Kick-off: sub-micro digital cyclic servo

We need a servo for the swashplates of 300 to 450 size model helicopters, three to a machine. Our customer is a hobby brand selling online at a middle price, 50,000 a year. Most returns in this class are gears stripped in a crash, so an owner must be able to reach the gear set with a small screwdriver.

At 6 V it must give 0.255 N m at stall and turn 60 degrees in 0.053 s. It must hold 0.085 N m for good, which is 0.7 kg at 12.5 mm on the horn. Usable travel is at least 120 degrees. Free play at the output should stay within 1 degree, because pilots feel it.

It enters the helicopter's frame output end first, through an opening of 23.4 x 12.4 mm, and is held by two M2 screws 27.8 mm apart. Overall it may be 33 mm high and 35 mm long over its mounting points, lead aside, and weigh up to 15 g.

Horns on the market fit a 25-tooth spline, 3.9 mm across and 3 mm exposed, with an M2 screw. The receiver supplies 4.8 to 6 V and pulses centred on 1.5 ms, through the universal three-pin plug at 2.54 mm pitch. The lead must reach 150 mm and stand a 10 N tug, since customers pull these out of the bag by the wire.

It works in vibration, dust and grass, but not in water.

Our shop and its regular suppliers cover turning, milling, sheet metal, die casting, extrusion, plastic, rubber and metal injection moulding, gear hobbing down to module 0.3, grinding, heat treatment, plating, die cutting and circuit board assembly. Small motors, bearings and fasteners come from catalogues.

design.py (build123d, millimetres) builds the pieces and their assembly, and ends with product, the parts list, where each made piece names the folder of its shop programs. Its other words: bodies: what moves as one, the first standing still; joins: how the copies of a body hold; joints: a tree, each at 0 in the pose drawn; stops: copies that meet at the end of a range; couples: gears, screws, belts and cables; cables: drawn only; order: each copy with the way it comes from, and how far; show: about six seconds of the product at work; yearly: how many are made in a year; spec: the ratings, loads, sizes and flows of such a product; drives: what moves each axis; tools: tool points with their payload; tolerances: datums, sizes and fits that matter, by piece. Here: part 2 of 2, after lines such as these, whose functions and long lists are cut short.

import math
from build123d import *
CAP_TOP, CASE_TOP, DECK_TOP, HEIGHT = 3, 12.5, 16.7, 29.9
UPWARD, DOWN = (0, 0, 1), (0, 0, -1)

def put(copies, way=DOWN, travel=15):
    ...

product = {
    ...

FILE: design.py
    # The servo is built upside down in its cover, so that each gear drops onto its shaft; the spindle then pilots the deck.
    # The potentiometer is pushed on by its hub, to the middle of its float.
    # Motor and potentiometer come with their wires, which are led through the centre case and soldered to the board beside it.
    # The grommet is threaded on the lead first; plug and contacts come crimped on the lead, and are listed last
    "order": [
        {"group": "motor", "steps": [{"put": ["Motor-1", "Motor rotor-1"]}, put("Motor pinion-1", UPWARD, 4)]},
        {"group": "deck", "steps": [{"put": ["Gear deck-1"]}, put("Spindle bush-1", travel=6)]},
        {"group": "board", "steps": [{"put": ["Board-1"]}, put("Insulating pad-1", UPWARD, 3)]},
        {"put": ["Gear cover-1"]},
        put(["Bearing inner ring-1", "Bearing outer ring-1"], travel=10),
        put("Gear pin-1"),
        put("Output shaft-1", travel=18),
        put("Gear C-1"), put("Gear B-1"), put("Gear A-1"),
        put("@deck"),
        put(["Potentiometer-1", "Potentiometer shaft-1"]),
        put("@motor"),
        put("Centre case-1"),
        put("Grommet-1", travel=6),
        put("@board", travel=6),
        put("Bottom cap-1", travel=6),
        put([f"Case screw-{k}" for k in (1, 2, 3, 4)], travel=22),
        put("Label-1", UPWARD, 6),
        put(["Plug-1", "Plug contact-1", "Plug contact-2", "Plug contact-3"], UPWARD, 6),
    ],
    "show": [{"move": {"output": 60}, "seconds": 1}, {"move": {"output": -60}, "seconds": 1.5}, {"move": {"output": 85}, "seconds": 1.5},
             {"move": {"output": -85}, "seconds": 1.5}, {"move": {"output": 0}, "seconds": 1}],
    "spec": {"grams": 12.9, "volts": 6, "size": [None, None, HEIGHT], "mates": [["Output shaft-1", "M2"]],
             "loads": [{"joint": "output", "newton_metres": 0.255}]},
}
